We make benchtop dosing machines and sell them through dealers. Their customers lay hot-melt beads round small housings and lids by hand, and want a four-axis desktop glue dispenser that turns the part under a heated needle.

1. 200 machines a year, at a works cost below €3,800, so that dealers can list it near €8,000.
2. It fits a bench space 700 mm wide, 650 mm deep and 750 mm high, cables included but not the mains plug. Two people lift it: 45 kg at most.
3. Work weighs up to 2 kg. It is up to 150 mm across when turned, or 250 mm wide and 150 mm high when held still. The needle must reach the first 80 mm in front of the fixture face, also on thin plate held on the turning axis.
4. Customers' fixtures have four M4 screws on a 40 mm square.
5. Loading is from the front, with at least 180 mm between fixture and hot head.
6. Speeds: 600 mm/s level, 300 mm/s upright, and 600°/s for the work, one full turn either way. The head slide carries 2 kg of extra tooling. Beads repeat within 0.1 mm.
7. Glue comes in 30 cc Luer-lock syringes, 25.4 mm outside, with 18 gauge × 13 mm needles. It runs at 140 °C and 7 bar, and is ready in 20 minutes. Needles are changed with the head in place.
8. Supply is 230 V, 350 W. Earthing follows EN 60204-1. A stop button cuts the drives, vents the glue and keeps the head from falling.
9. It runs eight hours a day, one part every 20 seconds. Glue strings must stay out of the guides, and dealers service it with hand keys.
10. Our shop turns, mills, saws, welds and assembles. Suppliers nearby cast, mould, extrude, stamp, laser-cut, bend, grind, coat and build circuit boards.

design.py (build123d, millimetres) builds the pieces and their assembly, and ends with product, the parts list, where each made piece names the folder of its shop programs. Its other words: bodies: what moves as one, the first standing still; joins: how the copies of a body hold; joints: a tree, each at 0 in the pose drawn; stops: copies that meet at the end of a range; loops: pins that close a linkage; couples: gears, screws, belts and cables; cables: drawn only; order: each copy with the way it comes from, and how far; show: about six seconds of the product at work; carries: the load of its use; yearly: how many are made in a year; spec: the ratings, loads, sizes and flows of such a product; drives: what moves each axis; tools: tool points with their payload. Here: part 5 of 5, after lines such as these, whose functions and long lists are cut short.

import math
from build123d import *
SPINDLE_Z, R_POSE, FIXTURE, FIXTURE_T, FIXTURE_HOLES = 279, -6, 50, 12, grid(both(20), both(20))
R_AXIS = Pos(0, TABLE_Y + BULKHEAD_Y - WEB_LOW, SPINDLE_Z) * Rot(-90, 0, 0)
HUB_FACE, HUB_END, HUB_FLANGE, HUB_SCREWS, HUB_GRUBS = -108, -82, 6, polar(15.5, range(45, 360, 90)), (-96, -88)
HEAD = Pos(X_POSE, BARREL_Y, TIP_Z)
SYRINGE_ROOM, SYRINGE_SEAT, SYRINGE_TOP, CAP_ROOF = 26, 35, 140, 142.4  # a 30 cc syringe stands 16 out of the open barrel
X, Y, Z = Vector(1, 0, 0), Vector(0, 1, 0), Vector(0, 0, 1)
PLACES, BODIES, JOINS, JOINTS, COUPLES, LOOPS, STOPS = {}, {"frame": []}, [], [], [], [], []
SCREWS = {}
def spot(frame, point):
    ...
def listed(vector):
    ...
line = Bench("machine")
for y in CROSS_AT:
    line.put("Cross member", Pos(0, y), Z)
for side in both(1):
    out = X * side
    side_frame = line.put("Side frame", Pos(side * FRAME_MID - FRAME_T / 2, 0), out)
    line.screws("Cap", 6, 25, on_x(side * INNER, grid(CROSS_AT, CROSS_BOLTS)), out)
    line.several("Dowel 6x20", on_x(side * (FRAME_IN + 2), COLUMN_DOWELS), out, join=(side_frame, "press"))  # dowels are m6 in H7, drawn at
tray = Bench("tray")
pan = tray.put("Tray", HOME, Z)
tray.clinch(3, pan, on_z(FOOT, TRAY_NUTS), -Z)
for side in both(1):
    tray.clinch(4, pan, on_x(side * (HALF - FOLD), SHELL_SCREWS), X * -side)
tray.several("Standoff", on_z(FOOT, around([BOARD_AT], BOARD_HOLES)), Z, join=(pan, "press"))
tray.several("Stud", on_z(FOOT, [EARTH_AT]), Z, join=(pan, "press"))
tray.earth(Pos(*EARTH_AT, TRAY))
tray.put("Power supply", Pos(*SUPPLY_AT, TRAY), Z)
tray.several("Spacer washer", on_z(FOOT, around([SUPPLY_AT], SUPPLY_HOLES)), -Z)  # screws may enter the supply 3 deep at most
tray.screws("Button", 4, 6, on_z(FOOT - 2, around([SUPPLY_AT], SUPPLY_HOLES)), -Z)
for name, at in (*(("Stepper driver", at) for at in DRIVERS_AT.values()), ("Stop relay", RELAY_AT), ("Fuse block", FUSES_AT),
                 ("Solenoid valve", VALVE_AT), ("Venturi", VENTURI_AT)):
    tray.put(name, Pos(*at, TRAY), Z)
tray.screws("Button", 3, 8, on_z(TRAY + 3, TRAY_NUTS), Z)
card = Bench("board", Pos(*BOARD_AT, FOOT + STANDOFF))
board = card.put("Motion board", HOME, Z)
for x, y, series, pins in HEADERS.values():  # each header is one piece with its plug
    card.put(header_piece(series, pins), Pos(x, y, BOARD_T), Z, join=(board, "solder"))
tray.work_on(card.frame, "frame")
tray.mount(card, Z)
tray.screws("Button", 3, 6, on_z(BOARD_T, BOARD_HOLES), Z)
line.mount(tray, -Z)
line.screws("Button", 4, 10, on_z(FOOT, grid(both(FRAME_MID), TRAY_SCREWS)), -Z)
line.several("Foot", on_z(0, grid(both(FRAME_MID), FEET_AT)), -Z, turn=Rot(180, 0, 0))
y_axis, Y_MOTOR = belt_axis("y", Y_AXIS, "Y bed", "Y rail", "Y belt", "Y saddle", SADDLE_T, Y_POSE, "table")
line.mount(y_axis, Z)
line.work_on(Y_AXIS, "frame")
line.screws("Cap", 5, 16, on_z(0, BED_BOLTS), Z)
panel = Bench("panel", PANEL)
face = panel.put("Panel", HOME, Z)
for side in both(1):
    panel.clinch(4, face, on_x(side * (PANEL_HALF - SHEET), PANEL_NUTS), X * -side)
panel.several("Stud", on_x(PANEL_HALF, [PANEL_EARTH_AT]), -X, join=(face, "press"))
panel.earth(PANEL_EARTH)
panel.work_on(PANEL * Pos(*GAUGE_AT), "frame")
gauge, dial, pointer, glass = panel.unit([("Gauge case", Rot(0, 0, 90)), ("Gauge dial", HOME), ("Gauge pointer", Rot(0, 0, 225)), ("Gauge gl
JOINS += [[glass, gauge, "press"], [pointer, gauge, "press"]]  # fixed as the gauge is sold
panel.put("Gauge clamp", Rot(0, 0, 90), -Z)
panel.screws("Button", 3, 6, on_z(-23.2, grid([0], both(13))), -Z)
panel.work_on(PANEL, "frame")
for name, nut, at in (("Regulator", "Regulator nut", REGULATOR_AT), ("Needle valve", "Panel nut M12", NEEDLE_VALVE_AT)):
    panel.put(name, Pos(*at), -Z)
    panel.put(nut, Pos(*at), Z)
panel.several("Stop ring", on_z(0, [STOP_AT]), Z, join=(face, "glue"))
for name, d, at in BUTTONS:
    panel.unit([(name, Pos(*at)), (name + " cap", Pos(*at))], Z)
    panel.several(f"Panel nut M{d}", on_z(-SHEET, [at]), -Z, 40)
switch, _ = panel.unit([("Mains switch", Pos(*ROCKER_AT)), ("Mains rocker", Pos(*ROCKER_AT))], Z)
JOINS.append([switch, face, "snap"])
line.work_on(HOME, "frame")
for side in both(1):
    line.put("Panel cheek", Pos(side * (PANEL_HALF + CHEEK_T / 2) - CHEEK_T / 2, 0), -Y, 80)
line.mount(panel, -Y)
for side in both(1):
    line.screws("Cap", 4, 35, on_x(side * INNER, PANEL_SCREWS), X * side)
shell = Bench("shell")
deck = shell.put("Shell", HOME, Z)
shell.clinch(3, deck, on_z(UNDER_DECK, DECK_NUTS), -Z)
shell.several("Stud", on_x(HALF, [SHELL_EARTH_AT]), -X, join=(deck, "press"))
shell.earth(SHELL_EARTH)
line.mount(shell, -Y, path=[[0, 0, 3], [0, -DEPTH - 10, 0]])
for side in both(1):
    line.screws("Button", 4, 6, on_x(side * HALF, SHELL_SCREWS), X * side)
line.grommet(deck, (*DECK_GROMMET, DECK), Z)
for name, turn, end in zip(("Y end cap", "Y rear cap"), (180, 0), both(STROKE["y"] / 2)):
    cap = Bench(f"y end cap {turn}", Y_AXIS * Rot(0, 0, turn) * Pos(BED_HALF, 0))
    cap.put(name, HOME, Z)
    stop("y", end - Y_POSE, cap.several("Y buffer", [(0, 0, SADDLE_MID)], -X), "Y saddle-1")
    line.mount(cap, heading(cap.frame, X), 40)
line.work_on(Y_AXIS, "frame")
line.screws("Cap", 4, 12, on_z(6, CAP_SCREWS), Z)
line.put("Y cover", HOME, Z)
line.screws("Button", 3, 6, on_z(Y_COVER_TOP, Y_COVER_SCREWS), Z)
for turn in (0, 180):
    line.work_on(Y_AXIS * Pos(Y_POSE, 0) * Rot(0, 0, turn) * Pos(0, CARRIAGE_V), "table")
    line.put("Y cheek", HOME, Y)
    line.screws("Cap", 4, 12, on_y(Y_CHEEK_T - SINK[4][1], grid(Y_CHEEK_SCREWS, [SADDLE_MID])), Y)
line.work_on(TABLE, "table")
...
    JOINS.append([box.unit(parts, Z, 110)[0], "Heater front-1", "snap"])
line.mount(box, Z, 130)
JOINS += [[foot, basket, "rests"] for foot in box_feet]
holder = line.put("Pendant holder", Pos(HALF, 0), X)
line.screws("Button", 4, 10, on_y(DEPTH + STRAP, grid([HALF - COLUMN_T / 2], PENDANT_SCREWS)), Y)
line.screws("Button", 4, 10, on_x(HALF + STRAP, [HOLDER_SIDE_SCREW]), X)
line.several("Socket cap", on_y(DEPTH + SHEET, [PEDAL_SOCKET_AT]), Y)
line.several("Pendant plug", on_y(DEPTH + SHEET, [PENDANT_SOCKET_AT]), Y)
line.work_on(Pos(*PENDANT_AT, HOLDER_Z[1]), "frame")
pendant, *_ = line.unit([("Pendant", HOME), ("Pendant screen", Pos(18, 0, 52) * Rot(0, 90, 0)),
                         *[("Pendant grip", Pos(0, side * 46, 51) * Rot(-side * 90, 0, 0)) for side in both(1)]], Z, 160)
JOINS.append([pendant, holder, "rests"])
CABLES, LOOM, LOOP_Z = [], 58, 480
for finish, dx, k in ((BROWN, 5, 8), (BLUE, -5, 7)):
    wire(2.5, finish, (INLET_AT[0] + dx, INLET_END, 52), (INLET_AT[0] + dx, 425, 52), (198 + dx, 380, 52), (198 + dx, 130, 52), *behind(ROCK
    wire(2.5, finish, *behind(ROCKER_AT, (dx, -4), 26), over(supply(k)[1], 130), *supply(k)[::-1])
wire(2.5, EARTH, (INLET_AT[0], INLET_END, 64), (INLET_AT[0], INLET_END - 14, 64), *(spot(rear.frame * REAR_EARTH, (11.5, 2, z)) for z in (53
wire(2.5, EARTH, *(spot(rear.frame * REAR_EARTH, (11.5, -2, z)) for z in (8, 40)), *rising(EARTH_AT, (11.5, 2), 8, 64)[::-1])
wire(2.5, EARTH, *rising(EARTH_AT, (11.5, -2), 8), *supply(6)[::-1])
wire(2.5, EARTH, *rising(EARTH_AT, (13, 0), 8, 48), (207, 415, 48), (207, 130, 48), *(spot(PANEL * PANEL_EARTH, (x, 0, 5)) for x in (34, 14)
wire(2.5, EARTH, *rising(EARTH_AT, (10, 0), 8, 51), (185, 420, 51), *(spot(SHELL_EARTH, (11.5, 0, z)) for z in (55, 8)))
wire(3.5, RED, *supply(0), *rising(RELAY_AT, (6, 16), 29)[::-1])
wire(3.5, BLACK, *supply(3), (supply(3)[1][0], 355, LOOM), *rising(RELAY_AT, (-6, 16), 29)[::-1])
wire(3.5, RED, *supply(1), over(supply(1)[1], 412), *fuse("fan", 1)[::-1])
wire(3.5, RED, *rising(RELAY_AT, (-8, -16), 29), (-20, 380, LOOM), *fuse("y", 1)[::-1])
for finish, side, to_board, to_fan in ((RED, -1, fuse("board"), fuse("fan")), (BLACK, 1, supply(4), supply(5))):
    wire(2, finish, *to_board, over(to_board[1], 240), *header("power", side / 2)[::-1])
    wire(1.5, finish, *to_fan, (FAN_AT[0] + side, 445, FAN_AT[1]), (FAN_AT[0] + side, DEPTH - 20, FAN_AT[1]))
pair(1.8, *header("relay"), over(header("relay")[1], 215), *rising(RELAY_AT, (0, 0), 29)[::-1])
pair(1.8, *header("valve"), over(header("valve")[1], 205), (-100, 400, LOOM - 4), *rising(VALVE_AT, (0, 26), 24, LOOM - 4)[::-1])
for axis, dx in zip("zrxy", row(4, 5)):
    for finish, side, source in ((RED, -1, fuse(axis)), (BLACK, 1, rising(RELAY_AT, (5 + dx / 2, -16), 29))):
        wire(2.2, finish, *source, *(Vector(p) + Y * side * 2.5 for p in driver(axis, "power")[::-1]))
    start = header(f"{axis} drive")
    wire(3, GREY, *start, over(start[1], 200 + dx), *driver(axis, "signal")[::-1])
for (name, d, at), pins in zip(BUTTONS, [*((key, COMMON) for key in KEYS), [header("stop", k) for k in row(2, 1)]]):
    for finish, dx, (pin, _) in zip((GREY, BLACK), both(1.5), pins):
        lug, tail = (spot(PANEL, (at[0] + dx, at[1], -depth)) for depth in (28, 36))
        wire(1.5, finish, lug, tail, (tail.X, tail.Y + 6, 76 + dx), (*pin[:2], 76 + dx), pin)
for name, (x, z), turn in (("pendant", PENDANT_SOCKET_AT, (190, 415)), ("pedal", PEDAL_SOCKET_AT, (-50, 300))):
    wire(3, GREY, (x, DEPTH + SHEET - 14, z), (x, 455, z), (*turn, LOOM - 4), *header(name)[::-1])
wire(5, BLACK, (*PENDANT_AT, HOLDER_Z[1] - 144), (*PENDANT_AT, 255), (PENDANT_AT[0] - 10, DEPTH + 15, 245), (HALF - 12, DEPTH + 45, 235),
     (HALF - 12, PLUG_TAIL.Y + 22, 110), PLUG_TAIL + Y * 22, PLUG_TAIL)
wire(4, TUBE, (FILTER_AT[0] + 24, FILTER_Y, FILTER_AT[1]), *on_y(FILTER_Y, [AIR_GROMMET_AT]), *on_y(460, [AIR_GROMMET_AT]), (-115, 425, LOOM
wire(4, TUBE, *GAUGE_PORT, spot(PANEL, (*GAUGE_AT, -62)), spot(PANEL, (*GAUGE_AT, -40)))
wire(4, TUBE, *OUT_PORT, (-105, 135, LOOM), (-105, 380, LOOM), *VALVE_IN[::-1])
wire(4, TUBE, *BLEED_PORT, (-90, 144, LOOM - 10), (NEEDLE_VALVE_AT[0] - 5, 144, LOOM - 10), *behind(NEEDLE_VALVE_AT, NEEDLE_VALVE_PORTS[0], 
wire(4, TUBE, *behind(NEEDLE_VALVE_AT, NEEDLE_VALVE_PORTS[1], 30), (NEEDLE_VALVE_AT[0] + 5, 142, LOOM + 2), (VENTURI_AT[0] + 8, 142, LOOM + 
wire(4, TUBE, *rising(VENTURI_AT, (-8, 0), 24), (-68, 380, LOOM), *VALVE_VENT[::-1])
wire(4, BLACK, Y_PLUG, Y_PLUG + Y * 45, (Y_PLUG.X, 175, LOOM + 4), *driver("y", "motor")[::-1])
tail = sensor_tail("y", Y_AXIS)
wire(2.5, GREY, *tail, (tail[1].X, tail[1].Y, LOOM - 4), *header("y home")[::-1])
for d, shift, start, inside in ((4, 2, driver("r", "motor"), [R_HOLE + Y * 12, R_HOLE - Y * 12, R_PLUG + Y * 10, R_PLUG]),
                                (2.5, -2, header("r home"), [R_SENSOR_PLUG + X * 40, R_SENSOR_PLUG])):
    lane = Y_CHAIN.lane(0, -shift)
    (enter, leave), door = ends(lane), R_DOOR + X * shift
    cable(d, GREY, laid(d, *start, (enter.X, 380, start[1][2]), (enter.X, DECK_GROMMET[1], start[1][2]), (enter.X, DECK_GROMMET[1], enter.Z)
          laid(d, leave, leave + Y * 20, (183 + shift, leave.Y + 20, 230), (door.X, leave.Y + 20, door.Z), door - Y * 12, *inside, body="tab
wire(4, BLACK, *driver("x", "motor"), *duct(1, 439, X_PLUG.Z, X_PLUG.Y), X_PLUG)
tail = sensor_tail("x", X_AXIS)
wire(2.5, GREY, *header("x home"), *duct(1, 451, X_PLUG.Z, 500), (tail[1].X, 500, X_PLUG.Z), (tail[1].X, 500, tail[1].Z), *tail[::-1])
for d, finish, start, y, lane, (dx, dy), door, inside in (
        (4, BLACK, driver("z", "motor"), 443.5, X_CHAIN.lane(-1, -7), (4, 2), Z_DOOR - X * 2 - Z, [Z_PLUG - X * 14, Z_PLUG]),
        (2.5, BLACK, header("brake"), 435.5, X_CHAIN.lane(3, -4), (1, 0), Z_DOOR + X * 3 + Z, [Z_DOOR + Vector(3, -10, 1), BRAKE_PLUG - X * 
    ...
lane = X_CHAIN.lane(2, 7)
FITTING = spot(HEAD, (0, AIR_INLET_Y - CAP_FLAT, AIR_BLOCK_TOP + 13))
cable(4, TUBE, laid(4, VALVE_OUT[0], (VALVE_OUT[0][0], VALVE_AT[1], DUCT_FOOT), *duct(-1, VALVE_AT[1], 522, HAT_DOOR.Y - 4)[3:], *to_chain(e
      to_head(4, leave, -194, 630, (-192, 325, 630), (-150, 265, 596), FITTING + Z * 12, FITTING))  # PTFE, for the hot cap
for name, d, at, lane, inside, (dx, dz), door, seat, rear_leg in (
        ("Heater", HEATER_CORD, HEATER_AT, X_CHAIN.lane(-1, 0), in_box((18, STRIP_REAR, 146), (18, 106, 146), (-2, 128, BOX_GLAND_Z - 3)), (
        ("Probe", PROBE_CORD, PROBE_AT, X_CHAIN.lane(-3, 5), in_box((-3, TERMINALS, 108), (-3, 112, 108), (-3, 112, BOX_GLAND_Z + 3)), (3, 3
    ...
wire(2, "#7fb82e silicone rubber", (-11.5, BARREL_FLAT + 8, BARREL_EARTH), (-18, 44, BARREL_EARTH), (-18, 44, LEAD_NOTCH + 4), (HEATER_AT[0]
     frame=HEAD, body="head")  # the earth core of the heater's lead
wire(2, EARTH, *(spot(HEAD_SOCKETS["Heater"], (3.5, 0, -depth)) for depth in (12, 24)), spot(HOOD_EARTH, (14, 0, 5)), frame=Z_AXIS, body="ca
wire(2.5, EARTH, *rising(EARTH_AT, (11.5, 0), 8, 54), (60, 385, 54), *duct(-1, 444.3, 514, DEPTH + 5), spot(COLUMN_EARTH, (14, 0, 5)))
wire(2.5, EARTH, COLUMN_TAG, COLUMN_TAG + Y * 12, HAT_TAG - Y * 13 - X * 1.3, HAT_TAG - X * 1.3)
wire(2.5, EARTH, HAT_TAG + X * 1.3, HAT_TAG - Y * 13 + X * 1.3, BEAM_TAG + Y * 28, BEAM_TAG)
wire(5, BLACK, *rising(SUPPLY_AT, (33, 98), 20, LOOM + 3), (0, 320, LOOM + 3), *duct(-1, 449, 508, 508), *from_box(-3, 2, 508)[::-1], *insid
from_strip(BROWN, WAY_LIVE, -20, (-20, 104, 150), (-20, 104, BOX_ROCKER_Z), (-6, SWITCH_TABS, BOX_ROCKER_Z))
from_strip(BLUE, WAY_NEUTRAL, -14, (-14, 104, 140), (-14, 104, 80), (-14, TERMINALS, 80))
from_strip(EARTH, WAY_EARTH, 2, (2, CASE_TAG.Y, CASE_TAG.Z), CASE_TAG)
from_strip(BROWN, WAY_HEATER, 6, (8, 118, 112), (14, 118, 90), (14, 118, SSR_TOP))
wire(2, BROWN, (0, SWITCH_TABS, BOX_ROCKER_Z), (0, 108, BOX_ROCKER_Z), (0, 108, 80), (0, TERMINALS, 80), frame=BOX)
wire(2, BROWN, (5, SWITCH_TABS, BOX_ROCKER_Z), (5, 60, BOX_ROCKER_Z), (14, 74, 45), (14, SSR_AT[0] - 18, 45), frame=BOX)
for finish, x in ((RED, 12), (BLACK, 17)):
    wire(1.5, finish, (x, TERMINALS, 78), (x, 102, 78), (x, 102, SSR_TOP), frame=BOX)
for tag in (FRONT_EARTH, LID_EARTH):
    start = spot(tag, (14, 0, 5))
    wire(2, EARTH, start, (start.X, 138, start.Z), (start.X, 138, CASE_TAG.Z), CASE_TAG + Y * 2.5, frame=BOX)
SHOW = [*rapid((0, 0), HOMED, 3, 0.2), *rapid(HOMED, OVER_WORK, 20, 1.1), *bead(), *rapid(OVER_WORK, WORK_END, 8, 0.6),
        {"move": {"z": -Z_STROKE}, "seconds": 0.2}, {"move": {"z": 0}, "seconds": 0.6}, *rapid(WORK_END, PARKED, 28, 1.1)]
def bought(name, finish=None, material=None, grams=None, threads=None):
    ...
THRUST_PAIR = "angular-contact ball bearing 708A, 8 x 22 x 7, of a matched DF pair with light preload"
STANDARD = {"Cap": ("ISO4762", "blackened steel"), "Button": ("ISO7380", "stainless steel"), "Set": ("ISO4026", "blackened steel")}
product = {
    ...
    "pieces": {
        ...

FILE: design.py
        "Bearing 708 outer": bought(THRUST_PAIR, "steel", "steel", 8),
        "Bearing 6002 inner": bought("BEARING 6002"),
        "Bearing 6002 outer": bought("BEARING 6002"),
        "Locknut M12": bought("ISO4035 M12x1"),
        "Locknut M8": bought("ISO4035 M8x1"),
        "Nut M4": bought("ISO4032 M4"),
        "Clinch nut M3": bought("CLINCH M3"),
        "Clinch nut M4": bought("CLINCH M4"),
        "Standoff": bought("STANDOFF M3x8"),
        "Stud": bought("STUD M4x12"),
        "E clip": bought("DIN6799 4"),
        "Dowel 6x20": bought("ISO2338 6x20"),
        "Dowel 4x16": bought("ISO2338 4x16"),
        "Dowel 4x28": bought("ISO2338 4x28"),
        "Dowel 3x16": bought("ISO2338 3x16"),
        **{name: bought(f"{STANDARD[kind][0]} M{d}x{length}", STANDARD[kind][1]) for name, (kind, d, length) in SCREWS.items()},
    },
    "bodies": BODIES,
    "joins": JOINS,
    "joints": JOINTS,
    "stops": STOPS,
    "loops": LOOPS,

    "couples": COUPLES,
    # Peak is the holding torque through the gearing, less a tenth; rated is half of that.
    # Without power the Z brake holds 190 N through the screw, against 42 N of head and payload.
    "drives": [
        {"joint": "x", "by": X_MOTOR, "rated": 56, "peak": 112, "speed": 600},
        {"joint": "y", "by": Y_MOTOR, "rated": 56, "peak": 112, "speed": 600},
        {"joint": "z", "by": Z_MOTOR, "rated": 140, "peak": 280, "speed": 300, "brake": True},
        {"joint": "r", "by": R_MOTOR, "rated": 1.6, "peak": 3.2, "speed": 600},
    ],
    "tools": [
        {"on": "Needle-1", "at": listed(HEAD.position), "payload_kg": 2},
        {"on": "Fixture plate-1", "at": listed(spot(R_AXIS, (0, 0, HUB_FACE - FIXTURE_T))), "payload_kg": 2},
    ],
    # 230 V, 4 A: fused inlet, two-pole rocker, then the supply and, up the left column, the heater box.
    # Each sheet of the base and of the heater box, the beam's rear cover and the Z hood have an earth stud; left column, beam and barrel an earth screw.
    # 24 V, 14.6 A from the supply, through the fuse block: fan (1 A), motion board (2 A) and, behind the 20 A stop relay, four drivers (4 A each).
    # 5 V, 0.5 A from the board's converter: controller, and the step, direction and enable inputs of the drivers.
    # X motor (3 A), Z motor (2 A): their drivers, right column; Z goes on through the X chain. Y motor (3 A): its driver, in the base.
    # R motor (3 A): its driver, Y chain. Each home sensor runs beside its motor's cable to its own input on the board.
    # Z brake (0.2 A): its output on the board, right column, X chain.
    # The stop button is in series with the relay's coil, the valve and the brake: it cuts the drivers, vents the syringe and sets the brake.
    # Its second contact is free for a safety relay.
    # Home sensors, five buttons and pedal have filtered 24 V optocoupler inputs on the board, the pendant RS-232. There are no encoders.
    # Heater (0.65 A) and probe: terminal strip, switch, controller and solid-state relay in the heater box, X chain, sockets on the Z hood.
    # Air: filter, regulator with gauge, valve, left column, X chain, cap. Needle valve and venturi draw on the valve's vent.
    "cables": CABLES,
    "order": line.steps,
    "show": SHOW,
    "carries": [{"on": ["Fixture plate-1"], "newtons": 20}],
    "spec": {
        "grams": 34000,
        "volts": 230, "watts": 350, "hot": {"Heater-1": 140},
        "flows": [{"of": "air", "bar": 7, "in": listed(FITTING - Z), "out": listed(spot(HEAD, (0, 0, SYRINGE_TOP - 5))), "bore": 2},
                  {"of": "glue", "bar": 7, "in": listed(spot(HEAD, (0, 0, SYRINGE_SEAT + 10))), "out": listed(spot(HEAD, (0, 0, 1))), "bore": 0.8}],
    },
}
